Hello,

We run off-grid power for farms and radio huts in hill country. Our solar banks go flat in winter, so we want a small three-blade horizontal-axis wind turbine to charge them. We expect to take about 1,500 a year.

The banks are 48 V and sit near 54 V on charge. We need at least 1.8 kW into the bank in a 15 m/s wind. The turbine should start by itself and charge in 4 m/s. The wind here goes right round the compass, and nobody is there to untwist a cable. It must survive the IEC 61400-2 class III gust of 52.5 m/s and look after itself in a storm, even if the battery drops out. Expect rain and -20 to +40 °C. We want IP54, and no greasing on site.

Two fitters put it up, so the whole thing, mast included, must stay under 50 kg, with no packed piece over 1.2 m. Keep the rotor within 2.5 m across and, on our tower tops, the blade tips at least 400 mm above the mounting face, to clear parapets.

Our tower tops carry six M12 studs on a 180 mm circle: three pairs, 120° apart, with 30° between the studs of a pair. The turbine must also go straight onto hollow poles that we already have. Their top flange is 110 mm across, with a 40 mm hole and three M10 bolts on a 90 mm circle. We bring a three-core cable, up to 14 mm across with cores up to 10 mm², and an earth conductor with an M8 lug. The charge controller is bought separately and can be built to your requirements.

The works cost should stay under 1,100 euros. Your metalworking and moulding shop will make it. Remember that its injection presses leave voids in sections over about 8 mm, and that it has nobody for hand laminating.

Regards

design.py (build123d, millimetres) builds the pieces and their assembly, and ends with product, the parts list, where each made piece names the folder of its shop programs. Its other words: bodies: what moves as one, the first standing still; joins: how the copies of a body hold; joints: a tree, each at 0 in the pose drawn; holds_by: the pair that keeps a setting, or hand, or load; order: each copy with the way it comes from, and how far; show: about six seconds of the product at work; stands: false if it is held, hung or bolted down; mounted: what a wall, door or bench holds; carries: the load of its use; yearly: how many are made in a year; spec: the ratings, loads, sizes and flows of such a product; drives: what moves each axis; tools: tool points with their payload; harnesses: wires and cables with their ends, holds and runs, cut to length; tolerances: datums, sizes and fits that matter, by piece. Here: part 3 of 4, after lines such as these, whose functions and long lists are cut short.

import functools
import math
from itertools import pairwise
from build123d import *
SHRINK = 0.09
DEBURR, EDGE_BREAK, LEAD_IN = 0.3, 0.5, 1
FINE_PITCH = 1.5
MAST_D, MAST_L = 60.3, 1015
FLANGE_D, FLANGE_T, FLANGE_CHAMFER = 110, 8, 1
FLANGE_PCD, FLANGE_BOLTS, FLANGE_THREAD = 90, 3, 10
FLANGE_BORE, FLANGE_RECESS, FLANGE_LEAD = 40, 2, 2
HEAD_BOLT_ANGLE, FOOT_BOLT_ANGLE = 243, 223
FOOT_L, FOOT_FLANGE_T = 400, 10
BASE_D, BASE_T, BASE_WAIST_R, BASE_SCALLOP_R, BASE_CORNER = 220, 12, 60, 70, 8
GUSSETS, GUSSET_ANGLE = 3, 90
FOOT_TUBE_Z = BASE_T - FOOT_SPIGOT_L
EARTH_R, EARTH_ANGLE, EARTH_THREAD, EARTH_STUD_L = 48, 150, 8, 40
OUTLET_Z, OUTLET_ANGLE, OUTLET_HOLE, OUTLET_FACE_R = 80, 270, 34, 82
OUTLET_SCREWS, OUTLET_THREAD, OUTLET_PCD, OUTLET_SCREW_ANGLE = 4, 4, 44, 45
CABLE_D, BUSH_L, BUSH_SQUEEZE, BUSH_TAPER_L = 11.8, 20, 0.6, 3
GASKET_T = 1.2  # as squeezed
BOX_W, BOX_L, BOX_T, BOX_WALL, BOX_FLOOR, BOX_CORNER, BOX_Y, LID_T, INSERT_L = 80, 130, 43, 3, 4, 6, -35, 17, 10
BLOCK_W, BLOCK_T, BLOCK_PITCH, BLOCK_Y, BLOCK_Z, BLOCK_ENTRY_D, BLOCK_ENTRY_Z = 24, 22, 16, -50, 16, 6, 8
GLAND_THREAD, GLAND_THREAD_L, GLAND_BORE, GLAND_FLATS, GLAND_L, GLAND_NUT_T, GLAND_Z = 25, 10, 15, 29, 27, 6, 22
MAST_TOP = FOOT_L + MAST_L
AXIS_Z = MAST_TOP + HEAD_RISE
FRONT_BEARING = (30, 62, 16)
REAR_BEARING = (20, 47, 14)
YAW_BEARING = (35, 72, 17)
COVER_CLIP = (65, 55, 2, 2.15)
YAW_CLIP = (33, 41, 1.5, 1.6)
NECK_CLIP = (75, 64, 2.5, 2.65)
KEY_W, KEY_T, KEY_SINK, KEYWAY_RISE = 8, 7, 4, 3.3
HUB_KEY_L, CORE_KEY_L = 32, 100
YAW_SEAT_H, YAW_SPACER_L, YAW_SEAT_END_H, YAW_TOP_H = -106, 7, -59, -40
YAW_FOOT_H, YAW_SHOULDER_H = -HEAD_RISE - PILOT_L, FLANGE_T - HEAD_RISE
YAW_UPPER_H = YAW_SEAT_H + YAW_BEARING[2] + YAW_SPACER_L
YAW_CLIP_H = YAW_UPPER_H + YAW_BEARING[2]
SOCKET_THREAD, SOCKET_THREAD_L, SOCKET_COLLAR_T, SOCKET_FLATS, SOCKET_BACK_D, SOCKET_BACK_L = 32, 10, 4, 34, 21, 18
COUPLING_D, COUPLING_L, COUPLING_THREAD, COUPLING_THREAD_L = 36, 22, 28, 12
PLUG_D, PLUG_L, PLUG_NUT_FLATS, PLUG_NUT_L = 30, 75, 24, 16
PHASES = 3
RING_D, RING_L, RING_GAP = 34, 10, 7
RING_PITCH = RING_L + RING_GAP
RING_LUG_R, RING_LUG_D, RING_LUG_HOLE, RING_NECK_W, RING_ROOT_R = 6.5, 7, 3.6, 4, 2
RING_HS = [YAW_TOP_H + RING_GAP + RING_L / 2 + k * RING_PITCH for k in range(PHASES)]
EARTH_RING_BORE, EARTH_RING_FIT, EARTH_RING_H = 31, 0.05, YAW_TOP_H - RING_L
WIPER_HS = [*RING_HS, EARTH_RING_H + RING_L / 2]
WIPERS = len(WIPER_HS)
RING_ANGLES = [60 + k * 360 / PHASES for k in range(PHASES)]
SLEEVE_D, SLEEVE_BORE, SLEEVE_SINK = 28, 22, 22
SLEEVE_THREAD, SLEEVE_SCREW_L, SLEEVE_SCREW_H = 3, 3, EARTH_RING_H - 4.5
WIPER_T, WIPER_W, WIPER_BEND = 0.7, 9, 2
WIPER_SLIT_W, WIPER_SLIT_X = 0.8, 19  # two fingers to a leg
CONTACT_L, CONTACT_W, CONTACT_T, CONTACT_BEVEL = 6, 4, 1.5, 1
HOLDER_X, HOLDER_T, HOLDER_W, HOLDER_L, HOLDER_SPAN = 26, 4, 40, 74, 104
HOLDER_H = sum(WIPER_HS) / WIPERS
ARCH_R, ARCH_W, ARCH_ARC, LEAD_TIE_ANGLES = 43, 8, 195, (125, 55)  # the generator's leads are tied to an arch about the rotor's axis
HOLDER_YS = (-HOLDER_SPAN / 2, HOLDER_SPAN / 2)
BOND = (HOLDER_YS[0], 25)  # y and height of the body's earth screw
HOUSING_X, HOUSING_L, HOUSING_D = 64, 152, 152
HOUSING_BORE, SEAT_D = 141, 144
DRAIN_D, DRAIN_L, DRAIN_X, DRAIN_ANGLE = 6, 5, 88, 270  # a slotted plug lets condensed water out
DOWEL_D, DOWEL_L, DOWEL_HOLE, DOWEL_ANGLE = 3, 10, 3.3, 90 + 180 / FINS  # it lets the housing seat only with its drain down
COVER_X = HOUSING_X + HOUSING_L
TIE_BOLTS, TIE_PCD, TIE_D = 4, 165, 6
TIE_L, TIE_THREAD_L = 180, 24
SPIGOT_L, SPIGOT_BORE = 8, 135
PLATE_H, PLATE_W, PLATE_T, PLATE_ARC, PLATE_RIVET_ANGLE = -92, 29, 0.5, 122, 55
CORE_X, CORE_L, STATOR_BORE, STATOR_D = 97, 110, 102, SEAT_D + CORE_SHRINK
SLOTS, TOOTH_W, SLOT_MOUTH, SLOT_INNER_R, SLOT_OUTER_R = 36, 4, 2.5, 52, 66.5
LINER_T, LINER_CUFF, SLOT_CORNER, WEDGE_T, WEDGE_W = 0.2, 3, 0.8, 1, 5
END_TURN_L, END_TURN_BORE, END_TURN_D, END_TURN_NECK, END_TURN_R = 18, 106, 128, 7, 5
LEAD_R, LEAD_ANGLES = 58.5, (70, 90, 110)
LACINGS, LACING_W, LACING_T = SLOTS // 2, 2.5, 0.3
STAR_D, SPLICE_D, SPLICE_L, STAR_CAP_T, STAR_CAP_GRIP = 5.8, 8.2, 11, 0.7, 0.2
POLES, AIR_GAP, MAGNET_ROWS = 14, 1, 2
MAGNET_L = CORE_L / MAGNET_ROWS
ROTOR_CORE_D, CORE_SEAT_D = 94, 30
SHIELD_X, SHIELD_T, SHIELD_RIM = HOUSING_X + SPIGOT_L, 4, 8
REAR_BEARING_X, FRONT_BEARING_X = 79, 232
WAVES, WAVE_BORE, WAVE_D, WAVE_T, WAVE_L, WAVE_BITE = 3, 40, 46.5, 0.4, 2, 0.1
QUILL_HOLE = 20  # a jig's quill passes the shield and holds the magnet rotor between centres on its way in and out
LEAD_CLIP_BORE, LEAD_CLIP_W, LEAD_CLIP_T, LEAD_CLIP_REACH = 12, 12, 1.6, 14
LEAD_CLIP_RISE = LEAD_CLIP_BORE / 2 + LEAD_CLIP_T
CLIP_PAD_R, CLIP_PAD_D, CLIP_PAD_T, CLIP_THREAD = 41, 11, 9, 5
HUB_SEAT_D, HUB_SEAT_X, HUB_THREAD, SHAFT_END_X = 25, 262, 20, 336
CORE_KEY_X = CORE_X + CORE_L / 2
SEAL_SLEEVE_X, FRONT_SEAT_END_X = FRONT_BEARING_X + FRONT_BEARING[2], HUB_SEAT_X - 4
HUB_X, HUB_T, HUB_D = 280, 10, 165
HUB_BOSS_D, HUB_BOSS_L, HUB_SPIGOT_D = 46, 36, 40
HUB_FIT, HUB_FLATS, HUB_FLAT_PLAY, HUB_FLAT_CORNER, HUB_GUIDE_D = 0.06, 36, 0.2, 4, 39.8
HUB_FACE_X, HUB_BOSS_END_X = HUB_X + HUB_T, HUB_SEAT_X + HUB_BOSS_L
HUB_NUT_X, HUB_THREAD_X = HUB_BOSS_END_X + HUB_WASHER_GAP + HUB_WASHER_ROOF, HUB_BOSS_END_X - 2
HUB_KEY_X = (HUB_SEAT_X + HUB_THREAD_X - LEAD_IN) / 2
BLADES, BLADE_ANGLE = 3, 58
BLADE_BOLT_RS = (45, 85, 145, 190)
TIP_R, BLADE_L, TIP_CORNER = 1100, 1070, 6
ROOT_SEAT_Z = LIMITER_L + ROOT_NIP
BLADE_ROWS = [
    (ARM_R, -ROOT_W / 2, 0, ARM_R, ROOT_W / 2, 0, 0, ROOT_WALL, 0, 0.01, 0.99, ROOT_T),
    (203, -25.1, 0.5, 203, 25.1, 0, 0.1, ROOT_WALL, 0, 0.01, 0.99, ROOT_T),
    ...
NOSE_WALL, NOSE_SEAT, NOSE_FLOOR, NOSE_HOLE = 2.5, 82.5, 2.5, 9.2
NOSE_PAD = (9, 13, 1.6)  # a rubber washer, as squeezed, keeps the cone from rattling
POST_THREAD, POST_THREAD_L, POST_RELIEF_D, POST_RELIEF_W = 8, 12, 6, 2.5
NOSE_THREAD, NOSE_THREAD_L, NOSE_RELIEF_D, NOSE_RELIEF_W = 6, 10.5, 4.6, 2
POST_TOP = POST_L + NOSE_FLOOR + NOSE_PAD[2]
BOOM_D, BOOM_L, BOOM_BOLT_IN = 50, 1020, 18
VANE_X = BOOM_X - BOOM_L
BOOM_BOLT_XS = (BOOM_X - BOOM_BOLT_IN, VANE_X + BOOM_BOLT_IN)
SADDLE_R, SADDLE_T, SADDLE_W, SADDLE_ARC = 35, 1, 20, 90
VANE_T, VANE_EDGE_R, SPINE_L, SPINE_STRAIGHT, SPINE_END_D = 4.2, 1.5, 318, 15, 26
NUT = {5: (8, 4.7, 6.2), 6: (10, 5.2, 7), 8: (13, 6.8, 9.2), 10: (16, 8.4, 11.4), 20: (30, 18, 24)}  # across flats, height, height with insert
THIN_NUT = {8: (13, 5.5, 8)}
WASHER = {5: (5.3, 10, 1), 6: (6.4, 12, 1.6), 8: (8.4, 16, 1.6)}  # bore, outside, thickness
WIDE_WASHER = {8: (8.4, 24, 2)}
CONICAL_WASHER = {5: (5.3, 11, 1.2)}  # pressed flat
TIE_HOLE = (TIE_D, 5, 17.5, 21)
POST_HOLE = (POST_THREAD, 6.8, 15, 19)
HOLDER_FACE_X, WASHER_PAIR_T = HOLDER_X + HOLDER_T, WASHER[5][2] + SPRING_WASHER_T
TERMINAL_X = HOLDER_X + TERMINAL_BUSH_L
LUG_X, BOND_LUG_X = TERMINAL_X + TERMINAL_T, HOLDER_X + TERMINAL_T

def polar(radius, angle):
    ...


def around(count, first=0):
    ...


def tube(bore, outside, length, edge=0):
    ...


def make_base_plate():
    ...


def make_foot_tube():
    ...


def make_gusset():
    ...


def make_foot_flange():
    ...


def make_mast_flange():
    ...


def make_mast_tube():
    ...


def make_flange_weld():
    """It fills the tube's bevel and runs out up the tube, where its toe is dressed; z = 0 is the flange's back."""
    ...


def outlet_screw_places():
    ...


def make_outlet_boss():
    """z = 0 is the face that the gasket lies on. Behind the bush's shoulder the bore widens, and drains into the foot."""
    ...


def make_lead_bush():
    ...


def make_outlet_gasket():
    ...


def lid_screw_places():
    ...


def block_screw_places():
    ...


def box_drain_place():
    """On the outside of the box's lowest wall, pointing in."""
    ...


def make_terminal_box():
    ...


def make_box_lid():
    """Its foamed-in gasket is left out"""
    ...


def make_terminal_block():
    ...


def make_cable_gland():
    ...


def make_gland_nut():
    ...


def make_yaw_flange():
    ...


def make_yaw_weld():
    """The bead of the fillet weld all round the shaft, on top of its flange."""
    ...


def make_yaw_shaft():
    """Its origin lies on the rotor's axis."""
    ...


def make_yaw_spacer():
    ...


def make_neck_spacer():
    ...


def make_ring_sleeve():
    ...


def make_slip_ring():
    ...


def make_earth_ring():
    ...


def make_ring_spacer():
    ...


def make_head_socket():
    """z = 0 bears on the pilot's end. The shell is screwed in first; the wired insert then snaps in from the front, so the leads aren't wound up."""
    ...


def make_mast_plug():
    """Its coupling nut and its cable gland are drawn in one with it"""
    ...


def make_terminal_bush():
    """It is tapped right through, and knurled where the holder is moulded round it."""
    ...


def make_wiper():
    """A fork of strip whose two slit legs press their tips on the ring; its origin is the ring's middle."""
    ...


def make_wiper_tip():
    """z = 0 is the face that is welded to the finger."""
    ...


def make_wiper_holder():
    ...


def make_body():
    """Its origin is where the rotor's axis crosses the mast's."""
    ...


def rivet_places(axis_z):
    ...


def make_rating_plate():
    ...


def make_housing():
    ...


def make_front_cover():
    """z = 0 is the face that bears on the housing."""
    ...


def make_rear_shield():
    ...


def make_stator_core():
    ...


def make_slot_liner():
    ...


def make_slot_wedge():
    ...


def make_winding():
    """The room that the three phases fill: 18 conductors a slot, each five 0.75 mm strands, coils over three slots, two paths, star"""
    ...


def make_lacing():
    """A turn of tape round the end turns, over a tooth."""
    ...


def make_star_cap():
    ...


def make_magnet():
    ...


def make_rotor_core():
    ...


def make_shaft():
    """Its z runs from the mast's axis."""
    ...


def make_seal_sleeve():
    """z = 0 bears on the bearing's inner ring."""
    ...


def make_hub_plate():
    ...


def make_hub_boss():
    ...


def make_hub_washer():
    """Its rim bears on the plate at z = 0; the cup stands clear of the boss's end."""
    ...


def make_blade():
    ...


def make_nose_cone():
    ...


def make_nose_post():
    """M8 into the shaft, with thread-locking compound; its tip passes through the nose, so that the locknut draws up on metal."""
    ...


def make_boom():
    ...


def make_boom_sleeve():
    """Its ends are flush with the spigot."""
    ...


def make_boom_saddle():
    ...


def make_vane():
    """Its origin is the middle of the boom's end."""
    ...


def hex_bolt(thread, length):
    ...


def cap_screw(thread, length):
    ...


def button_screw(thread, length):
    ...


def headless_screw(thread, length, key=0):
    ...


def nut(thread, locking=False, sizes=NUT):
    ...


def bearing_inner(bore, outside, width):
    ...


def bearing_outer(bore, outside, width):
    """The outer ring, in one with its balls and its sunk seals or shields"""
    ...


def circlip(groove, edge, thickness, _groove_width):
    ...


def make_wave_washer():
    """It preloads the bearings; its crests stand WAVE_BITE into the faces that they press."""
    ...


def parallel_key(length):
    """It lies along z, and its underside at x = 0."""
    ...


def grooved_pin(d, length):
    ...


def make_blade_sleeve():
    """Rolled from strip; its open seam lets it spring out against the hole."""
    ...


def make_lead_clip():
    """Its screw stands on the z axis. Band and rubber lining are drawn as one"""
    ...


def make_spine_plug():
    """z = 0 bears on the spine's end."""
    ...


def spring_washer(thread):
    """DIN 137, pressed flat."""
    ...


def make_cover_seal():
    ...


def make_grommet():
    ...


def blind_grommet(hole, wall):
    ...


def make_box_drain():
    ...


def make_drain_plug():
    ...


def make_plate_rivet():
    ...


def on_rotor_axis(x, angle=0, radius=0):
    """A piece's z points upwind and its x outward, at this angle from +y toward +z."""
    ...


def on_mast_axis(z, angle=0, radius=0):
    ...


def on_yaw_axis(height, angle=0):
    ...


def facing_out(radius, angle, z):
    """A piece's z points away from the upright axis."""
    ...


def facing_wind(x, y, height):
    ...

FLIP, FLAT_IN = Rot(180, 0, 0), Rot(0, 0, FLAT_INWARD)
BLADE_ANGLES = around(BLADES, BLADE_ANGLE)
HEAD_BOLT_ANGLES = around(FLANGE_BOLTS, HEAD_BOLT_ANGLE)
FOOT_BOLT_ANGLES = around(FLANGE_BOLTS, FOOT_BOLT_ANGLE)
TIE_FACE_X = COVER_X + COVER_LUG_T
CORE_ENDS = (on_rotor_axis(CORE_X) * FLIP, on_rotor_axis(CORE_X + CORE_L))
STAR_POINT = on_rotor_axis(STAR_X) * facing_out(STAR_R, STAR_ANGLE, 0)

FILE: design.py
SOCKET_SEAT = on_yaw_axis(YAW_FOOT_H) * FLIP
PLUG_SEAT = SOCKET_SEAT * Pos(0, 0, SOCKET_COLLAR_T)
LEAD_CLIP_SEAT = on_rotor_axis(SHIELD_X, 0, CLIP_PAD_R) * FLIP
BLADE_SEATS = [on_rotor_axis(HUB_FACE_X + ROOT_SEAT_Z, angle, radius) for angle in BLADE_ANGLES for radius in BLADE_BOLT_RS]
TIP_PLACES = [facing_out(RING_D / 2 + CONTACT_T, angle, side * (WIPER_W + WIPER_SLIT_W) / 4) * FLIP * Rot(0, 0, 90) for angle in (90, 270) for side in (-1, 1)]
OUTLET_PAD, BOX_SEAT = (facing_out(OUTLET_FACE_R + rise, OUTLET_ANGLE, OUTLET_Z) for rise in (0, GASKET_T))
GLAND_SEAT = BOX_SEAT * Pos(0, BOX_Y - BOX_L / 2, GLAND_Z) * Rot(90, 0, 0)
# The earth conductor's lug goes between two washers, over the nut that locks the stud
EARTH_ZS = [BASE_T + NUT[EARTH_THREAD][1] + k * WASHER[EARTH_THREAD][2] for k in range(3)]

if __name__ == "__main__":
    gusset, mast_flange, slip_ring, ring_spacer, wiper = make_gusset(), make_mast_flange(), make_slip_ring(), make_ring_spacer(), make_wiper()
    liner, wedge, magnet, blade, blade_nut = make_slot_liner(), make_slot_wedge(), make_magnet(), make_blade(), nut(8)

    foot_bolt, head_bolt, head_nut, blade_bolt, boom_nut = button_screw(10, 20), hex_bolt(10, 30), nut(10, True), cap_screw(8, 45), nut(8, True, THIN_NUT)
    terminal_bolt, terminal_bush, terminal_locknut, m5_washer = hex_bolt(5, 20), make_terminal_bush(), nut(5, True), tube(*WASHER[5])
    tie_bolt, wiper_tip, boom_bolt, holder_screw = cap_screw(TIE_D, TIE_L), make_wiper_tip(), cap_screw(8, 60), cap_screw(5, 16)
    lacing, limiter, blade_washer, boom_sleeve, mast_weld = make_lacing(), make_blade_sleeve(), tube(*WIDE_WASHER[8]), make_boom_sleeve(), make_flange_weld()
    assembly = Compound(children=[
        Location() * make_base_plate(),  # Base plate-1
        on_mast_axis(FOOT_TUBE_Z, OUTLET_ANGLE + 90) * make_foot_tube(),  # Foot tube-1
        *[on_mast_axis(BASE_T, a, MAST_D / 2) * gusset for a in around(GUSSETS, GUSSET_ANGLE)],  # Gusset
        on_mast_axis(FOOT_L, FOOT_BOLT_ANGLE) * FLIP * make_foot_flange(),  # Foot flange-1
        on_mast_axis(FOOT_L - FOOT_FLANGE_T) * FLIP * make_flange_weld(),  # Foot weld-1
        OUTLET_PAD * make_outlet_boss(),  # Outlet boss-1
        OUTLET_PAD * FLIP * make_lead_bush(),  # Lead bush-1
        OUTLET_PAD * make_outlet_gasket(),  # Outlet gasket-1
        BOX_SEAT * make_terminal_box(),  # Terminal box-1
        BOX_SEAT * box_drain_place() * make_box_drain(),  # Box drain-1
        *[BOX_SEAT * place * Pos(0, 0, BOX_FLOOR) * cap_screw(OUTLET_THREAD, 12) for place in outlet_screw_places()],  # Outlet screw
        BOX_SEAT * Pos(0, 0, BLOCK_Z) * make_terminal_block(),  # Terminal block-1
        *[BOX_SEAT * place * Pos(0, 0, BLOCK_Z + BLOCK_T) * cap_screw(OUTLET_THREAD, 30) for place in block_screw_places()],  # Block screw
        BOX_SEAT * Pos(0, 0, BOX_T) * make_box_lid(),  # Box lid-1
        *[BOX_SEAT * place * Pos(0, 0, BOX_T + LID_T) * cap_screw(OUTLET_THREAD, 25) for place in lid_screw_places()],  # Lid screw
        GLAND_SEAT * make_cable_gland(),  # Cable gland-1
        GLAND_SEAT * Pos(0, 0, -BOX_WALL) * FLIP * make_gland_nut(),  # Gland nut-1
        on_mast_axis(EARTH_STUD_L, EARTH_ANGLE, EARTH_R) * headless_screw(EARTH_THREAD, EARTH_STUD_L),  # Earth stud-1
        *[on_mast_axis(z, EARTH_ANGLE, EARTH_R) * nut(EARTH_THREAD) for z in (BASE_T, EARTH_ZS[-1])],  # Earth nut
        *[on_mast_axis(z, EARTH_ANGLE, EARTH_R) * tube(*WASHER[EARTH_THREAD]) for z in EARTH_ZS[:-1]],  # Earth washer
        on_mast_axis(FOOT_L + FLANGE_T - FLANGE_RECESS) * make_mast_tube(),  # Mast tube-1
        on_mast_axis(FOOT_L, FOOT_BOLT_ANGLE) * mast_flange,  # Mast flange-1
        on_mast_axis(MAST_TOP, HEAD_BOLT_ANGLE) * FLIP * mast_flange,  # Mast flange-2
        on_mast_axis(FOOT_L + FLANGE_T) * mast_weld,  # Mast weld-1
        on_mast_axis(MAST_TOP - FLANGE_T) * FLIP * mast_weld,  # Mast weld-2
        *[on_mast_axis(FOOT_L + FLANGE_T, a, FLANGE_PCD / 2) * foot_bolt for a in FOOT_BOLT_ANGLES],  # Foot bolt
        *[on_mast_axis(MAST_TOP + FLANGE_T, a, FLANGE_PCD / 2) * FLAT_IN * head_bolt for a in HEAD_BOLT_ANGLES],  # Flange bolt
        *[on_mast_axis(MAST_TOP - FLANGE_T, a, FLANGE_PCD / 2) * FLAT_IN * FLIP * head_nut for a in HEAD_BOLT_ANGLES],  # Flange nut

        on_mast_axis(MAST_TOP, HEAD_BOLT_ANGLE) * make_yaw_flange(),  # Yaw flange-1
        on_yaw_axis(0) * make_yaw_shaft(),  # Yaw shaft-1
        on_yaw_axis(YAW_SHOULDER_H) * make_yaw_weld(),  # Yaw weld-1
        *[on_yaw_axis(h) * bearing_inner(*YAW_BEARING) for h in (YAW_SEAT_H, YAW_UPPER_H)],  # Yaw bearing inner
        *[on_yaw_axis(h) * bearing_outer(*YAW_BEARING) for h in (YAW_SEAT_H, YAW_UPPER_H)],  # Yaw bearing outer
        on_yaw_axis(YAW_UPPER_H - YAW_SPACER_L) * make_yaw_spacer(),  # Yaw spacer-1
        on_yaw_axis(YAW_UPPER_H - YAW_SPACER_L) * make_neck_spacer(),  # Neck spacer-1
        on_yaw_axis(YAW_CLIP_H) * circlip(*YAW_CLIP),  # Yaw circlip-1
        on_yaw_axis(YAW_SEAT_H - NECK_CLIP[2]) * circlip(*NECK_CLIP),  # Neck circlip-1
        on_yaw_axis(EARTH_RING_H) * make_earth_ring(),  # Earth ring-1
        on_yaw_axis(YAW_TOP_H - SLEEVE_SINK) * make_ring_sleeve(),  # Ring sleeve-1
        facing_wind(SLEEVE_D / 2 + SLEEVE_SCREW_L, 0, SLEEVE_SCREW_H) * headless_screw(SLEEVE_THREAD, SLEEVE_SCREW_L, key=1.5),  # Sleeve screw-1
        *[on_yaw_axis(h - RING_L / 2, a) * slip_ring for h, a in zip(RING_HS, RING_ANGLES)],  # Slip ring
        *[on_yaw_axis(YAW_TOP_H + k * RING_PITCH) * ring_spacer for k in range(PHASES + 1)],  # Ring spacer
        SOCKET_SEAT * make_head_socket(),  # Head socket-1
        PLUG_SEAT * make_mast_plug(),  # Mast plug-1

        on_yaw_axis(0) * make_body(),  # Body-1
        on_yaw_axis(PLATE_H, 270) * make_rating_plate(),  # Rating plate-1
        *[place * make_plate_rivet() for place in rivet_places(AXIS_Z)],  # Plate rivet
        on_rotor_axis(HOUSING_X - DOWEL_L / 2, DOWEL_ANGLE, HOUSING_D / 2) * grooved_pin(DOWEL_D, DOWEL_L),  # Housing dowel-1
        facing_wind(HOLDER_X, 0, HOLDER_H) * make_wiper_holder(),  # Wiper holder-1
        *[facing_wind(HOLDER_X, 0, h) * terminal_bush for h in WIPER_HS],  # Terminal bush
        *[facing_wind(HOLDER_FACE_X, y, HOLDER_H) * m5_washer for y in HOLDER_YS],  # Holder washer
        *[facing_wind(HOLDER_FACE_X + WASHER[5][2], y, HOLDER_H) * spring_washer(5) for y in HOLDER_YS],  # Holder spring washer
        *[facing_wind(HOLDER_FACE_X + WASHER_PAIR_T, y, HOLDER_H) * holder_screw for y in HOLDER_YS],  # Holder screw
        *[on_yaw_axis(h) * wiper for h in WIPER_HS],  # Wiper
        *[on_yaw_axis(h) * place * wiper_tip for h in WIPER_HS for place in TIP_PLACES],  # Wiper tip
        *[facing_wind(HOLDER_X - WIPER_T, 0, h) * FLIP * terminal_bolt for h in WIPER_HS],  # Terminal bolt
        *[facing_wind(LUG_X, 0, h) * m5_washer for h in WIPER_HS],  # Terminal washer
        *[facing_wind(LUG_X + WASHER[5][2], 0, h) * tube(*CONICAL_WASHER[5]) for h in WIPER_HS],  # Terminal spring washer
        *[facing_wind(LUG_X + WASHER[5][2] + CONICAL_WASHER[5][2], 0, h) * terminal_locknut for h in WIPER_HS],  # Terminal locknut
        facing_wind(BOND_LUG_X, *BOND) * m5_washer,  # Bond washer-1
        facing_wind(BOND_LUG_X + WASHER[5][2], *BOND) * spring_washer(5),  # Bond spring washer-1
        facing_wind(BOND_LUG_X + WASHER_PAIR_T, *BOND) * cap_screw(5, 12),  # Bond screw-1

        on_rotor_axis(HOUSING_X) * make_housing(),  # Housing-1
        on_rotor_axis(DRAIN_X) * facing_out(HOUSING_D / 2, DRAIN_ANGLE, 0) * make_drain_plug(),  # Drain plug-1
        on_rotor_axis(SHIELD_X) * make_rear_shield(),  # Rear shield-1
        *[on_rotor_axis(SHIELD_X, a, LEAD_R) * make_grommet() for a in LEAD_ANGLES],  # Grommet
        on_rotor_axis(SHIELD_X) * blind_grommet(QUILL_HOLE, SHIELD_T),  # Shield plug-1
        LEAD_CLIP_SEAT * make_lead_clip(),  # Lead clip-1
        LEAD_CLIP_SEAT * Pos(0, 0, LEAD_CLIP_T) * cap_screw(CLIP_THREAD, 10),  # Clip screw-1
        on_rotor_axis(COVER_X) * make_front_cover(),  # Front cover-1
        *[on_rotor_axis(x) * make_cover_seal() for x in (HOUSING_X + SPIGOT_L / 2, COVER_X - SPIGOT_L / 2)],  # Cover seal
        *[on_rotor_axis(TIE_FACE_X, a, TIE_PCD / 2) * tube(*WASHER[6]) for a in around(TIE_BOLTS)],  # Tie washer
        *[on_rotor_axis(TIE_FACE_X + WASHER[6][2], a, TIE_PCD / 2) * tie_bolt for a in around(TIE_BOLTS)],  # Tie bolt
        on_rotor_axis(CORE_X) * make_stator_core(),  # Stator core-1
        *[on_rotor_axis(CORE_X - LINER_CUFF, a) * liner for a in around(SLOTS)],  # Slot liner
        *[on_rotor_axis(CORE_X, a, SLOT_INNER_R) * wedge for a in around(SLOTS)],  # Slot wedge
        on_rotor_axis(CORE_X) * make_winding(),  # Winding-1
        *[end * Rot(0, 0, a) * lacing for end in CORE_ENDS for a in around(LACINGS, 180 / SLOTS)],  # Lacing
        STAR_POINT * tube(STAR_D, SPLICE_D, SPLICE_L),  # Star splice-1
        STAR_POINT * make_star_cap(),  # Star cap-1

        on_rotor_axis(0, BLADE_ANGLE) * make_shaft(),  # Shaft-1
        on_rotor_axis(CORE_KEY_X, BLADE_ANGLE, CORE_SEAT_D / 2 - KEY_SINK) * parallel_key(CORE_KEY_L),  # Core key-1
        on_rotor_axis(CORE_X, BLADE_ANGLE) * make_rotor_core(),  # Rotor core-1
        *[on_rotor_axis(CORE_X + row * MAGNET_L, a) * magnet for row in range(MAGNET_ROWS) for a in around(POLES, BLADE_ANGLE)],  # Magnet
        on_rotor_axis(REAR_BEARING_X) * bearing_inner(*REAR_BEARING),  # Rear bearing inner-1
        on_rotor_axis(REAR_BEARING_X) * bearing_outer(*REAR_BEARING),  # Rear bearing outer-1
        on_rotor_axis(REAR_BEARING_X - WAVE_L) * make_wave_washer(),  # Wave washer-1
        on_rotor_axis(FRONT_BEARING_X) * bearing_inner(*FRONT_BEARING),  # Front bearing inner-1
        on_rotor_axis(FRONT_BEARING_X) * bearing_outer(*FRONT_BEARING),  # Front bearing outer-1
        on_rotor_axis(FRONT_BEARING_X - COVER_CLIP[2]) * circlip(*COVER_CLIP),  # Cover circlip-1
        on_rotor_axis(SEAL_SLEEVE_X) * make_seal_sleeve(),  # Seal sleeve-1

        on_rotor_axis(HUB_KEY_X, BLADE_ANGLE, HUB_SEAT_D / 2 - KEY_SINK) * parallel_key(HUB_KEY_L),  # Hub key-1
        on_rotor_axis(HUB_SEAT_X, BLADE_ANGLE) * make_hub_boss(),  # Hub boss-1
        on_rotor_axis(HUB_X, BLADE_ANGLE) * make_hub_plate(),  # Hub plate-1
        on_rotor_axis(HUB_FACE_X) * make_hub_washer(),  # Hub washer-1
        on_rotor_axis(HUB_NUT_X) * nut(HUB_THREAD, True),  # Hub nut-1
        *[on_rotor_axis(HUB_FACE_X, a) * blade for a in BLADE_ANGLES],  # Blade
        *[on_rotor_axis(HUB_FACE_X, a, r) * limiter for a in BLADE_ANGLES for r in BLADE_BOLT_RS],  # Blade sleeve
        *[seat * blade_washer for seat in BLADE_SEATS],  # Blade washer
        *[seat * Pos(0, 0, WIDE_WASHER[8][2]) * blade_bolt for seat in BLADE_SEATS],  # Blade bolt
        *[on_rotor_axis(HUB_X, a, r) * FLIP * blade_nut for a in BLADE_ANGLES for r in BLADE_BOLT_RS],  # Blade nut
        on_rotor_axis(SHAFT_END_X) * make_nose_post(),  # Nose post-1
        on_rotor_axis(HUB_FACE_X, BLADE_ANGLE) * make_nose_cone(),  # Nose cone-1
        on_rotor_axis(HUB_FACE_X + NOSE_SEAT) * tube(*NOSE_PAD),  # Nose pad-1
        on_rotor_axis(SHAFT_END_X + POST_TOP) * tube(*WASHER[NOSE_THREAD]),  # Nose washer-1
        on_rotor_axis(SHAFT_END_X + POST_TOP + WASHER[NOSE_THREAD][2]) * nut(NOSE_THREAD, True),  # Nose nut-1

        on_rotor_axis(VANE_X) * make_boom(),  # Boom-1
        Pos(VANE_X, 0, AXIS_Z) * make_vane(),  # Vane-1
        on_rotor_axis(VANE_X - SPINE_L) * FLIP * make_spine_plug(),  # Spine plug-1
        *[Pos(x, 0, AXIS_Z) * boom_sleeve for x in BOOM_BOLT_XS],  # Boom sleeve
        *[Pos(x, 0, AXIS_Z + BOOM_D / 2) * boom_bolt for x in BOOM_BOLT_XS],  # Boom bolt
        Pos(BOOM_BOLT_XS[0], 0, AXIS_Z - BOOM_D / 2 + SADDLE_R) * Rot(0, 90, 0) * make_boom_saddle(),  # Boom saddle-1
        Pos(BOOM_BOLT_XS[0], 0, AXIS_Z - BOOM_D / 2 - SADDLE_T) * FLIP * boom_nut,  # Boom nut-1
        Pos(BOOM_BOLT_XS[1], 0, AXIS_Z - BOOM_D / 2) * FLIP * boom_nut,  # Boom nut-2
    ])


def copies(name, count):
    return [f"{name}-{k + 1}" for k in range(count)]


def made(material, finish, *names):
    return {name: {"folder": name.lower().replace(" ", "_"), "material": material, "finish": finish} for name in names}


def bought(name, finish="stainless steel", **more):
    return {"bought": name, "finish": finish, **more}


def bought_circlip(name):
    return bought(name, "blackened steel", material="spring steel", flexible=True)


def weld_metal(finish):
    return bought("MAG welding wire ISO 14341 G3Si1", finish, material="mild steel S235")


def thread(male, d, pitch, start, end, at=(0, 0)):
    return {"male": male, "d": d, "pitch": pitch, "from": [*at, start], "to": [*at, end]}


def put(names, way=None, travel=0, **more):
    step = {"put": [names] if isinstance(names, str) else names, **more}
    return step | {"from": way, "travel": travel} if way else step


def put_at_flange(name, angles, lift):
    """Each comes in from the side, then along its hole."""
    return [put(f"{name}-{k + 1}", path=[[0, 0, lift], [*polar(BASE_D / 2, angle), 0]]) for k, angle in enumerate(angles)]


def tipped_wiper(k):
    tips = WIPER_TIPS[k * len(TIP_PLACES):(k + 1) * len(TIP_PLACES)]
    return {"group": f"wiper {k + 1}", "steps": [put(f"Wiper-{k + 1}"), put(tips, DOWNWIND, 20)]}


def point(place):
    return [round(v, 2) for v in place.position]


UP, DOWN, UPWIND, DOWNWIND = [0, 0, 1], [0, 0, -1], [1, 0, 0], [-1, 0, 0]
WHITE_PAINT, GREY_PAINT, WHITE_PLASTIC = "#dfe3e4 paint", "#8a9097 paint", "#eceeef plastic"
OUTLET_WAY, GLAND_WAY = ([*polar(1, angle), 0] for angle in (OUTLET_ANGLE, OUTLET_ANGLE - 90))
WIPER_TIPS = copies("Wiper tip", WIPERS * len(TIP_PLACES))
TERMINAL_STACK = [copies(name, WIPERS) for name in ("Terminal washer", "Terminal spring washer", "Terminal locknut")]
MAGNETS = copies("Magnet", POLES * MAGNET_ROWS)
LACING_TURNS = copies("Lacing", 2 * LACINGS)
BLADE_BOLTS = BLADES * len(BLADE_BOLT_RS)

PIECES = {
    **made("mild steel S235", WHITE_PAINT, "Base plate", "Foot tube", "Gusset", "Foot flange", "Outlet boss"),
    **made("mild steel S235", "zinc steel", "Mast tube", "Mast flange", "Yaw flange"),
    **made("structural steel S355", "zinc steel", "Yaw shaft", "Yaw spacer", "Hub plate", "Hub boss", "Hub washer"),
    **made("steel C45", "zinc steel", "Shaft"),
    **made("free-cutting steel 11SMnPb30", "zinc steel", "Nose post"),
    **made("aluminium A356", WHITE_PAINT, "Body", "Front cover"),
    **made("aluminium A356", "aluminium", "Rear shield"),
    **made("aluminium 6063-T6", GREY_PAINT, "Housing", "Boom"),
    **made("aluminium 6061-T6", "aluminium", "Neck spacer", "Boom sleeve"),
    **made("aluminium 5052-H32", "black paint", "Rating plate"),
    **made("stainless steel 304", "stainless steel", "Boom saddle", "Seal sleeve"),
    **made("electrical steel M400-50A", "steel", "Stator core", "Rotor core"),
    **made("copper winding", "copper", "Winding"),
    **made("magnet NdFeB", "nickel", "Magnet"),
    **made("polyester film", "white plastic", "Slot liner"),
    **made("G10 laminate", "#b9c28a plastic", "Slot wedge", "Ring sleeve"),
    **made("bronze CuSn12", "bronze", "Slip ring", "Earth ring"),
    **made("brass C360", "silver", "Terminal bush"),
    **made("phosphor bronze", "silver", "Wiper"),
    **made("silver contact AgNi", "silver", "Wiper tip"),  # the sliding grade, sintered with 3% of graphite
    **made("PBT-GF30 V0", "black plastic", "Ring spacer", "Wiper holder"),
    **made("rubber EPDM", "black rubber", "Lead bush"),
    **made("SMC", WHITE_PLASTIC, "Blade"),  # UV-stabilised; pressed, as an injected blade this thick would have voids
    **made("PA6-GF30", WHITE_PLASTIC, "Vane"),
    **made("ASA", WHITE_PLASTIC, "Nose cone"),
    **{name: weld_metal("zinc steel") for name in ("Yaw weld", "Mast weld")},
    "Foot weld": weld_metal(WHITE_PAINT),
    "Yaw bearing inner": bought("BEARING 6207-2RS C3", "steel", grams=90),
    "Yaw bearing outer": bought("BEARING 6207-2RS C3", "steel", grams=200),
    "Front bearing inner": bought("BEARING 6206-2RZ C3", "steel", grams=60),
    "Front bearing outer": bought("BEARING 6206-2RZ C3", "steel", grams=140),
    "Rear bearing inner": bought("BEARING 6204-2Z C3", "steel", grams=30),
    "Rear bearing outer": bought("BEARING 6204-2Z C3", "steel", grams=80),
    "Yaw circlip": bought_circlip("circlip DIN 471 35x1.5"),
    "Neck circlip": bought_circlip("circlip DIN 472 72x2.5"),
    "Cover circlip": bought_circlip("circlip DIN 472 62x2"),
    "Wave washer": bought("wave spring washer 40x46.5, free height 3.5", "blackened steel", material="spring steel", flexible=True),
    "Core key": bought("parallel key DIN 6885 A 8x7x100", "steel", material="steel C45"),
    "Hub key": bought("parallel key DIN 6885 A 8x7x32", "steel", material="steel C45"),
    "Cover seal": bought("ORING 140x2", "black rubber", material="rubber EPDM"),
    "Grommet": bought("push-in grommet 5x10x4", "black rubber", material="silicone"),
    "Shield plug": bought("push-in blind grommet 20x4", "black rubber", material="silicone"),
    "Lacing": bought("braided polyester lacing tape 2.5 x 0.3, class F", "white fabric", material="fabric"),
    "Star splice": bought("parallel crimp splice DIN 46341 A16", "tin", material="copper"),
    "Star cap": bought("silicone end cap 8 x 11", "#b5432f rubber", material="silicone"),
    "Lead clip": bought("rubber-lined P-clip DIN 3016 12x12", material="stainless steel 304", grams=6),
    "Clip screw": bought("ISO4762 M5x10"),  # fitted with thread-locking compound
    "Head socket": bought("3-pole round panel socket M32x1.5, screw locking, 50 A 500 V IP68", "black plastic", material="PA6", grams=35),
    "Mast plug": bought("3-pole round cable plug with gland, screw locking, 50 A 500 V IP68", "black plastic", material="PA6", grams=55),
    "Spine plug": bought("domed push-in plug for a 19 mm hole", "#eceeef rubber", material="TPE"),
    "Box drain": bought("push-in drain grommet 8x3, slotted", "grey rubber", material="rubber EPDM"),
    "Drain plug": bought("knurled slotted vent plug 6x5", "aluminium", material="aluminium 6061-T6"),
    "Terminal box": bought("polycarbonate junction box 130x80x60 IP66, with M4 inserts", WHITE_PLASTIC, material="PC"),
    "Box lid": bought("lid of the junction box, with its gasket", WHITE_PLASTIC, material="PC"),
    "Lid screw": bought("ISO4762 M4x25"),
    "Terminal block": bought("3-way screw terminal block 16 mm2 76 A 450 V", "black plastic", material="PA6", grams=45),
    "Block screw": bought("ISO4762 M4x30"),
    "Cable gland": bought("cable gland M25x1.5 IP68", "grey plastic", material="PA6", threads=[thread(True, GLAND_THREAD, FINE_PITCH, 0, -GLAND_THREAD_L)]),
    "Gland nut": bought("gland locknut M25x1.5", "grey plastic", material="PA6", threads=[thread(False, GLAND_THREAD, FINE_PITCH, 0, GLAND_NUT_T)]),
    "Outlet gasket": bought("four-hole flange gasket 27x54, 1.5 thick", "black rubber", material="rubber EPDM"),
    "Outlet screw": bought("ISO4762 M4x12"),  # fitted with thread-locking compound
    "Earth stud": bought("ROD M8x40"),
    "Earth nut": bought("ISO4032 M8"),
    "Earth washer": bought("ISO7089 M8"),
    "Foot bolt": bought("ISO7380 M10x20"),  # fitted with thread-locking compound
    "Flange bolt": bought("ISO4017 M10x30"),
    "Flange nut": bought("ISO7040 M10"),
    "Sleeve screw": bought("ISO4026 M3x3"),  # fitted with thread-locking compound
    "Plate rivet": bought("grooved drive rivet ISO 8746 2.5x5", material="stainless steel 304"),
    "Holder screw": bought("ISO4762 M5x16"),
    "Holder washer": bought("ISO7089 M5"),
    "Holder spring washer": bought("DIN137 M5"),
    "Bond screw": bought("ISO4762 M5x12"),
    "Bond washer": bought("ISO7089 M5"),
    "Bond spring washer": bought("DIN137 M5"),
    "Terminal bolt": bought("ISO4017 M5x20", "brass", material="brass C360"),  # 2 N m, with thread-locking compound
    "Terminal washer": bought("ISO7089 M5", "brass", material="brass C260"),
    "Terminal spring washer": bought("conical spring washer DIN 6796 M5", material="stainless spring steel 301"),
    "Terminal locknut": bought("ISO7040 M5"),
    "Housing dowel": bought("grooved pin DIN 1473 3x10", material="stainless steel 303"),
    "Tie bolt": bought("extra-long socket head screw M6 x 180, A2-70", material="stainless steel 304"),  # 7 N m, with thread-locking compound
    "Tie washer": bought("ISO7089 M6"),
    "Hub nut": bought("ISO7040 M20x1.5"),  # 150 N m
    "Blade sleeve": bought("split compression limiter 11 x 20 for M8, 11.6 across when free", "zinc steel", material="spring steel"),
    "Blade washer": bought("wide washer ISO 7093 M8", material="stainless steel 304"),
    "Blade bolt": bought("ISO4762 M8x45"),  # 18 N m
    "Blade nut": bought("ISO4032 M8"),  # fitted with thread-locking compound
    "Nose pad": bought("rubber washer 9x13, 2 thick", "black rubber", material="rubber EPDM"),
    "Nose washer": bought("ISO7089 M6"),
    "Nose nut": bought("ISO7040 M6"),
    "Boom bolt": bought("ISO4762 M8x60"),  # 10 N m
    "Boom nut": bought("low nylon-insert locknut DIN 985 M8", material="stainless steel 304", threads=[thread(False, 8, 1.25, 0, THIN_NUT[8][1])]),
}
PIECES["Wiper"]["flexible"] = True
PIECES["Nose post"]["threads"] = [
    thread(True, POST_THREAD, 1.25, -POST_RELIEF_W, -POST_THREAD_L),
    thread(True, NOSE_THREAD, 1, POST_TOP + NOSE_RELIEF_W, POST_TOP + NOSE_THREAD_L),
]
PIECES["Terminal box"]["threads"] = [
    thread(False, OUTLET_THREAD, 0.7, face, face - INSERT_L, point(place)[:2])
    for face, places in ((BOX_T, lid_screw_places()), (BLOCK_Z, block_screw_places())) for place in places
]
PIECES["Body"]["threads"] = [
    {"male": False, "d": TIE_D, "pitch": 1, "from": [HOUSING_X, *polar(TIE_PCD / 2, a)], "to": [HOUSING_X - TIE_HOLE[2], *polar(TIE_PCD / 2, a)]}
    for a in around(TIE_BOLTS)
]
PIECES["Head socket"]["threads"] = [
    thread(True, SOCKET_THREAD, FINE_PITCH, 0, -SOCKET_THREAD_L),
    thread(True, COUPLING_THREAD, FINE_PITCH, SOCKET_COLLAR_T, SOCKET_COLLAR_T + COUPLING_THREAD_L),
]
PIECES["Mast plug"]["threads"] = [thread(False, COUPLING_THREAD, FINE_PITCH, 0, COUPLING_THREAD_L + LEAD_IN)]
PIECES["Tie bolt"]["threads"] = [thread(True, TIE_D, 1, TIE_THREAD_L - TIE_L, -TIE_L)]
PIECES["Base plate"]["threads"] = [thread(False, EARTH_THREAD, 1.25, BASE_T, 0, polar(EARTH_R, EARTH_ANGLE))]
PIECES["Shaft"]["threads"] = [thread(False, POST_THREAD, 1.25, SHAFT_END_X, SHAFT_END_X - POST_HOLE[2])]

# The one supply is the winding: three phases in star, 54 turns each; warm, a phase has 0.094 ohm and 0.32 mH and gives 29 V unloaded at 700 rpm.
# Rectified into a 48 V battery on charge (54 V) it gives 2,000 W at 700 rpm (29 A, 82 Hz) in 14 m/s of wind, 2,460 W at 728 rpm (36 A) in 15 m/s, and 3,000 W at 760 rpm (44 A).
# Each phase runs winding - lead - terminal bush - wiper - slip ring - ring lead - socket and plug - mast cable - terminal block.
# The controller stands apart and is wired fast to that block. Its rectifier conducts from 485 rpm; below that its boost stage charges.
# From rest the rotor needs 5 to 6 m/s, against 0.28 N m of drag in iron and bearings; once it runs, it charges down to 3 m/s.
# So every 10 minutes at rest the controller spins it up to 200 rpm, with the generator as a motor,
# unless the shorted rotor's creeping gives more than 2 A, which tells of over 16 m/s.
# The mast sways at 7.4 Hz (445 rpm), so the boost stage skips 400 to 485 rpm: it holds the rotor under that band until the wind carries it through.
# The controller shorts the phases above 3,000 W, at 800 rpm at the latest, and by a normally closed relay when it loses its battery or fuse.
# The short brakes with 88 N m at 800 rpm (154 A) and 105 N m at 430 rpm, against the wind's 62 N m at 800 rpm in 25 m/s:
# the rotor stalls within 2 s, which warms the winding by 5 K, and then creeps round with less than 20 A in any storm.
# The head is earthed by body - bond lead - fourth wiper - earth ring - yaw shaft - mast - foot - earth stud.
PHASE_WIRES = [("U", "brown"), ("V", "black"), ("W", "grey")]
PHASE_AMPS = 36
# The generator's leads run in a sleeve from the clip on its shield to two heat-stabilised ties on the wiper holder.
# This loop lets the generator lie beside the open body while the lugs are bolted on; x, angle, radius of its way
LOOP_WAY = [(63, -45, 52), (61, -90, 48), (57, -135, 46), (49, -180, 44)]
BUNDLE_X = HOLDER_FACE_X + LEAD_CLIP_BORE / 2 + EDGE_BREAK
COIL_STUB_L, COIL_TAIL_LS, LOOP_L, ARCH_RUN_L, LUG_TAIL_LS, BOND_LEAD_L = 4, (82, 100, 116), 210, 53, (82, 64, 48), 80
# The ring leads and the mast cable lie in a helix, whose slack lets socket and plug be drawn out to be joined: radius, turns, points
RING_HELIX, CABLE_HELIX = (9, 2, 12), (18, 4.5, 27)
RING_LEAD_LS, MAST_CABLE_L, BLOCK_TAIL_LS = (190, 207, 224), 1365, (50, 45, 50)


def way(place, local):
    """A direction of this place in the product's frame."""
    return [round(v, 3) for v in (place * Pos(*local)).position - place.position]


def helix(top, bottom, angle, radius, turns, steps):
    return [point(on_mast_axis(top + (bottom - top) * k / steps, angle + 360 * turns * k / steps, radius)) for k in range(steps + 1)]


def terminal_lug(k, side):
    return {"on": f"Terminal bolt-{k + 1}", "by": "ring M5", "at": point(facing_wind(TERMINAL_X, 0, WIPER_HS[k])), "out": [0, side, 0], "row": UPWIND}


def generator_leads():
    """They are brazed to the coils before these are laced, and get their lugs once they are through the grommets and the sleeve."""
    back, grip, clockwise = CORE_X - END_TURN_L, SHIELD_X + SHIELD_T / 2, (0, -1, 0)
    ends, wires = {}, []
    holds = {"clip": {"by": "Lead clip-1", "at": point(LEAD_CLIP_SEAT * Pos(LEAD_CLIP_REACH, 0, LEAD_CLIP_RISE)), "along": DOWN}}
    for k, angle in enumerate(LEAD_TIE_ANGLES):
        place = on_rotor_axis(BUNDLE_X, angle, ARCH_R)
        holds[f"tie{k + 1}"] = {"tie": "Wiper holder-1", "at": point(place), "along": way(place, clockwise), "after": "Bond screw-1"}
    runs = [{"via": ["clip", LOOP_L, *(point(on_rotor_axis(*row)) for row in LOOP_WAY), "tie1", ARCH_RUN_L, "tie2"], "cover": "sleeve"}]
    for k, (net, colour) in enumerate(PHASE_WIRES):
        coil, grommet, lug = (f"{name}{net}" for name in ("coil", "grommet", "lug"))
        ends[coil] = {"on": "Winding-1", "by": "solder", "at": point(on_rotor_axis(back, LEAD_ANGLES[k], LEAD_R)), "out": DOWNWIND}
        ends[lug] = terminal_lug(k, 1) | {"fitted_in_place": True, "after": "Bond screw-1"}
        holds[grommet] = {"by": f"Grommet-{k + 1}", "at": point(on_rotor_axis(grip, LEAD_ANGLES[k], LEAD_R)), "along": DOWNWIND}
        runs += [[coil, COIL_STUB_L, grommet, COIL_TAIL_LS[k], "clip"], ["tie2", LUG_TAIL_LS[k], lug]]
        wires.append([net, f"{coil}.1", f"{lug}.1", f"AWG10 silicone {colour}", PHASE_AMPS])
    return {"name": "Generator leads", "after": "Star cap-1", "ends": ends, "holds": holds, "runs": runs, "wires": wires}


def bond_lead():
    body = {"on": "Bond screw-1", "by": "ring M5", "at": point(facing_wind(HOLDER_X, *BOND)), "out": DOWN, "row": UPWIND}
    return {
        "name": "Bond lead", "after": "Holder screw-1",
        "ends": {"wiper": terminal_lug(PHASES, -1), "body": body},
        "runs": [["wiper", BOND_LEAD_L, point(facing_wind(LUG_X, -HOLDER_W, HOLDER_H)), "body"]],
        "wires": [["PE", "wiper.1", "body.1", "6 mm2 silicone green-yellow"]],
    }


def ring_lead(k):
    """It is soldered into its ring's lug before the ring is stacked, but listed with the socket"""
    net, colour = PHASE_WIRES[k]
    lug, cup = AXIS_Z + RING_HS[k] - RING_L / 2, AXIS_Z + YAW_FOOT_H + SOCKET_BACK_L
    top = AXIS_Z + YAW_TOP_H - SLEEVE_SINK
    return {
        "name": f"Ring lead {net}", "after": "Head socket-1",
        "ends": {
            "ring": {"on": f"Slip ring-{k + 1}", "by": "solder", "at": point(on_mast_axis(lug, RING_ANGLES[k], RING_LUG_R)), "out": DOWN},
            "socket": {"on": "Head socket-1", "by": "solder", "at": point(on_mast_axis(cup, RING_ANGLES[k], RING_LUG_R)), "out": UP},
        },
        "runs": [["ring", RING_LEAD_LS[k], *helix(top, cup + SOCKET_BACK_L, RING_ANGLES[k], *RING_HELIX), "socket"]],
        "wires": [[net, "ring.1", "socket.1", f"6 mm2 silicone {colour}", PHASE_AMPS]],
    }


def mast_cable():
    """It is fed up the bare foot and wired to the block in the works. It hangs in its plug's gland, and its helix leans on the tube, so that it can't slap."""
    tail, jacket = point(PLUG_SEAT * Pos(0, 0, PLUG_L)), BOX_FLOOR + LEAD_IN
    ends = {
        "plug": {"on": "Head socket-1", "drawn": "Mast plug-1", "by": "M40 3", "amps": 50, "at": tail, "out": DOWN, "fitted_in_place": True},
        "jacket": {"by": "strip", "at": point(BOX_SEAT * Pos(0, 0, jacket)), "along": OUTLET_WAY},
    }
    slack = helix(tail[2] - PLUG_L, 2 * OUTLET_Z, OUTLET_ANGLE, *CABLE_HELIX)
    runs, cores, wires = [["plug", MAST_CABLE_L, *slack, "bush", BUSH_L / 2 + GASKET_T + jacket, "jacket"]], [], []
    for k, (net, colour) in enumerate(PHASE_WIRES):
        entry = BOX_SEAT * Pos((k - 1) * BLOCK_PITCH, BLOCK_Y + BLOCK_W / 2, BLOCK_Z + BLOCK_ENTRY_Z)
        ends[f"pole{net}"] = {"on": "Terminal block-1", "by": "ferrule", "at": point(entry), "out": [-v for v in GLAND_WAY]}
        runs.append(["jacket", BLOCK_TAIL_LS[k], f"pole{net}"])
        cores.append([net, str(k + 1), str(k + 1), colour, PHASE_AMPS])
        wires.append([net, f"jacket.{k + 1}", f"pole{net}.1", f"6 mm2 XLPE {colour}", PHASE_AMPS])
    return {
        "name": "Mast cable", "after": "Block screw-1", "ends": ends, "runs": runs, "wires": wires,
        "holds": {"bush": {"by": "Lead bush-1", "at": point(OUTLET_PAD * Pos(0, 0, -BUSH_L / 2)), "along": OUTLET_WAY}},
        "cables": [{"kind": "3x6 XLPE cable", "d": CABLE_D, "from": "plug", "to": "jacket", "cores": cores}],
    }


def limits(size, d, *places):
    """ISO 286 limits, on the diameter as drawn, for seats at these places along a piece's axis."""
    return {"features": [{"at": [0, 0, z], "d": d, "size": size} for z in places]}


product = {
    "name": "2 kW horizontal-axis wind turbine",
    "yearly": 1500,
    "pieces": PIECES,
    "bodies": {
        "mast": ["Base plate-1"],
        "head": [
            "Body-1", "Rating plate-1", *copies("Plate rivet", 2), "Housing dowel-1", *copies("Yaw bearing outer", 2), "Neck spacer-1", "Neck circlip-1",
            "Wiper holder-1", *copies("Terminal bush", WIPERS), *copies("Holder washer", 2), *copies("Holder spring washer", 2), *copies("Holder screw", 2),
            *copies("Wiper", WIPERS), *WIPER_TIPS, *copies("Terminal bolt", WIPERS), *sum(TERMINAL_STACK, []),
            "Bond washer-1", "Bond spring washer-1", "Bond screw-1", "Lead clip-1", "Clip screw-1",
            "Housing-1", "Drain plug-1", "Rear shield-1", *copies("Grommet", PHASES), "Shield plug-1", "Front cover-1", *copies("Cover seal", 2),
            *copies("Tie washer", TIE_BOLTS), *copies("Tie bolt", TIE_BOLTS),
            "Stator core-1", *copies("Slot liner", SLOTS), *copies("Slot wedge", SLOTS),
            "Winding-1", *LACING_TURNS, "Star splice-1", "Star cap-1",
            "Rear bearing outer-1", "Wave washer-1", "Front bearing outer-1", "Cover circlip-1",
            "Boom-1", "Vane-1", "Spine plug-1", *copies("Boom sleeve", 2), *copies("Boom bolt", 2), "Boom saddle-1", *copies("Boom nut", 2),
        ],
        "rotor": [
            "Shaft-1", "Core key-1", "Rotor core-1", *MAGNETS,
            "Rear bearing inner-1", "Front bearing inner-1", "Seal sleeve-1",
            "Hub key-1", "Hub boss-1", "Hub plate-1", "Hub washer-1", "Hub nut-1", *copies("Blade", BLADES),
            *copies("Blade sleeve", BLADE_BOLTS), *copies("Blade washer", BLADE_BOLTS), *copies("Blade bolt", BLADE_BOLTS), *copies("Blade nut", BLADE_BOLTS),
            "Nose post-1", "Nose cone-1", "Nose pad-1", "Nose washer-1", "Nose nut-1",
        ],
    },
    "joins": [
        # MAG welds, with fillets of 4 mm where no bead is drawn
        *[[name, "Foot tube-1", "weld"] for name in ("Base plate-1", "Foot flange-1", "Outlet boss-1")],
        *[[name, other, "weld"] for name in copies("Gusset", GUSSETS) for other in ("Foot tube-1", "Base plate-1")],
        *[["Foot weld-1", name, "weld"] for name in ("Foot tube-1", "Foot flange-1")],
        *[[name, "Mast tube-1", "weld"] for name in (*copies("Mast flange", 2), *copies("Mast weld", 2))],
        *[[bead, name, "weld"] for bead, name in zip(copies("Mast weld", 2), copies("Mast flange", 2))],
        *[[name, "Yaw flange-1", "weld"] for name in ("Yaw shaft-1", "Yaw weld-1")],
        ["Yaw weld-1", "Yaw shaft-1", "weld"],
        # Resistance welds
        *[[name, f"Wiper-{k // len(TIP_PLACES) + 1}", "weld"] for k, name in enumerate(WIPER_TIPS)],
        # Inserts
        *[["Wiper holder-1", name, "overmould"] for name in copies("Terminal bush", WIPERS)],
        # Press fits
        ["Hub boss-1", "Hub plate-1", "press"],
        ["Lead bush-1", "Outlet boss-1", "press"],
        ["Spine plug-1", "Vane-1", "press"],
        ["Front bearing outer-1", "Front cover-1", "press"],
        *[[name, "Yaw shaft-1", "press"] for name in (*copies("Yaw bearing inner", 2), "Earth ring-1")],
        *[[name, "Body-1", "press"] for name in ("Housing dowel-1", *copies("Plate rivet", 2))],
        *[[name, "Shaft-1", "press"] for name in ("Rotor core-1", "Front bearing inner-1", "Rear bearing inner-1")],
        # Core and shield are shrunk into the heated housing
        *[[name, "Housing-1", "press"] for name in ("Stator core-1", "Rear shield-1", "Drain plug-1")],
        *[[name, f"Blade-{k // len(BLADE_BOLT_RS) + 1}", "press"] for k, name in enumerate(copies("Blade sleeve", BLADE_BOLTS))],
        # Retaining compound takes up the sliding fit
        *[[name, "Body-1", "glue"] for name in copies("Yaw bearing outer", 2)],
        # Epoxy
        *[[name, "Rotor core-1", "glue"] for name in MAGNETS],
        *[[name, "Ring sleeve-1", "glue"] for name in (*copies("Slip ring", PHASES), *copies("Ring spacer", PHASES + 1))],
        ["Boom sleeve-1", "Body-1", "glue"],
        ["Boom sleeve-2", "Vane-1", "glue"],
        # Impregnating varnish; before it sets, the wedges hold the winding in its slots and the lacing is tied
        *[[name, "Stator core-1", "glue"] for name in (*copies("Slot liner", SLOTS), *copies("Slot wedge", SLOTS))],
        *[["Winding-1", name, "glue"] for name in (*copies("Slot liner", SLOTS), *LACING_TURNS)],
        # The star point
        ["Star splice-1", "Winding-1", "crimp"],
        ["Star cap-1", "Star splice-1", "press"],  # stretched over it, and varnished with the end turns
    ],
    # The shrink and press fits stay tight at their loosest limits
    "tolerances": {
        "Housing": limits("JS7", SEAT_D, SPIGOT_L + SHIELD_RIM / 2, CORE_X - HOUSING_X + CORE_L / 2),
        "Rear shield": limits("js7", SEAT_D + SHRINK, SHIELD_RIM / 2),
        "Rotor core": limits("JS6", CORE_SEAT_D, CORE_L / 2),
        "Earth ring": limits("H7", EARTH_RING_BORE, RING_L / 2),
        "Yaw shaft": limits("h6", EARTH_RING_BORE + EARTH_RING_FIT, EARTH_RING_H + RING_L / 2),
        "Hub plate": limits("JS8", HUB_SPIGOT_D, HUB_T / 2),
        "Hub boss": limits("h7", HUB_SPIGOT_D + HUB_FIT, HUB_X - HUB_SEAT_X + HUB_T / 2),
    },
    "joints": [
        # It turns freely; the load that holds it is the wind on the vane
        {"name": "yaw", "type": "hinge", "on": "mast", "moves": "head", "at": point(on_yaw_axis(YAW_UPPER_H)), "axis": UP, "holds_by": "load"},
        # Clockwise, seen from upwind
        {"name": "rotor", "type": "hinge", "on": "head", "moves": "rotor", "at": point(on_rotor_axis(FRONT_BEARING_X)), "axis": DOWNWIND},
    ],
    # The wind drives the rotor. The generator is listed as its drive, but takes this torque from it, at 2,000 and 3,000 W
    "drives": [{"joint": "rotor", "by": ["Stator core-1", "Rotor core-1"], "rated": 33, "peak": 50, "speed": 4800, "brake": False}],
    # The blade's tip; it works on the wind and carries no weight
    "tools": [{"on": "Blade-1", "at": point(on_rotor_axis(HUB_FACE_X + BLADE_ROWS[-1][5], BLADE_ANGLE, TIP_R)), "payload_kg": 0}],
    # The rotor's thrust, and a cross wind on the vane, at 14 m/s
    "carries": [{"on": copies("Blade", BLADES), "newtons": 360, "way": DOWNWIND}, {"on": ["Vane-1"], "newtons": 15, "way": [0, 1, 0]}],
    "stands": False,
    "mounted": ["Base plate-1"],
    "harnesses": [generator_leads(), bond_lead(), *map(ring_lead, range(PHASES)), mast_cable()],
    "order": [
        put("Base plate-1"),
        put("Foot tube-1", UP, 40),
        put(copies("Gusset", GUSSETS), UP, FOOT_L),
        put("Foot flange-1", UP, 40),
        put("Foot weld-1", in_place="welded"),
        put("Outlet boss-1", OUTLET_WAY, 40),
        put("Earth stud-1", UP, 30),
        *[put(name, UP, 40) for name in ("Earth nut-1", *copies("Earth washer", 2), "Earth nut-2")],
        put("Lead bush-1", OUTLET_WAY, 40),
        put("Outlet gasket-1", OUTLET_WAY, 40),
        put("Terminal box-1", OUTLET_WAY, 40),
        put(copies("Outlet screw", OUTLET_SCREWS), OUTLET_WAY, 60),
        put("Box drain-1", DOWN, 20),
        put("Cable gland-1", GLAND_WAY, 20),
        put("Gland nut-1", path=[[-10 * v for v in GLAND_WAY], [50 * v for v in OUTLET_WAY]]),
        put("Terminal block-1", OUTLET_WAY, 40),
        put(copies("Block screw", 2), OUTLET_WAY, 50),
        put("Box lid-1", OUTLET_WAY, 40),
        put(copies("Lid screw", 4), OUTLET_WAY, 40),
        {"group": "mast", "steps": [
            put("Mast tube-1"),
            put("Mast flange-1", DOWN, 40),
            put("Mast flange-2", UP, 40),
            put(copies("Mast weld", 2), in_place="welded"),
        ]},
        put("@mast", UP, 60),  # over the cable, which a cord draws up
        *put_at_flange("Foot bolt", FOOT_BOLT_ANGLES, 25),
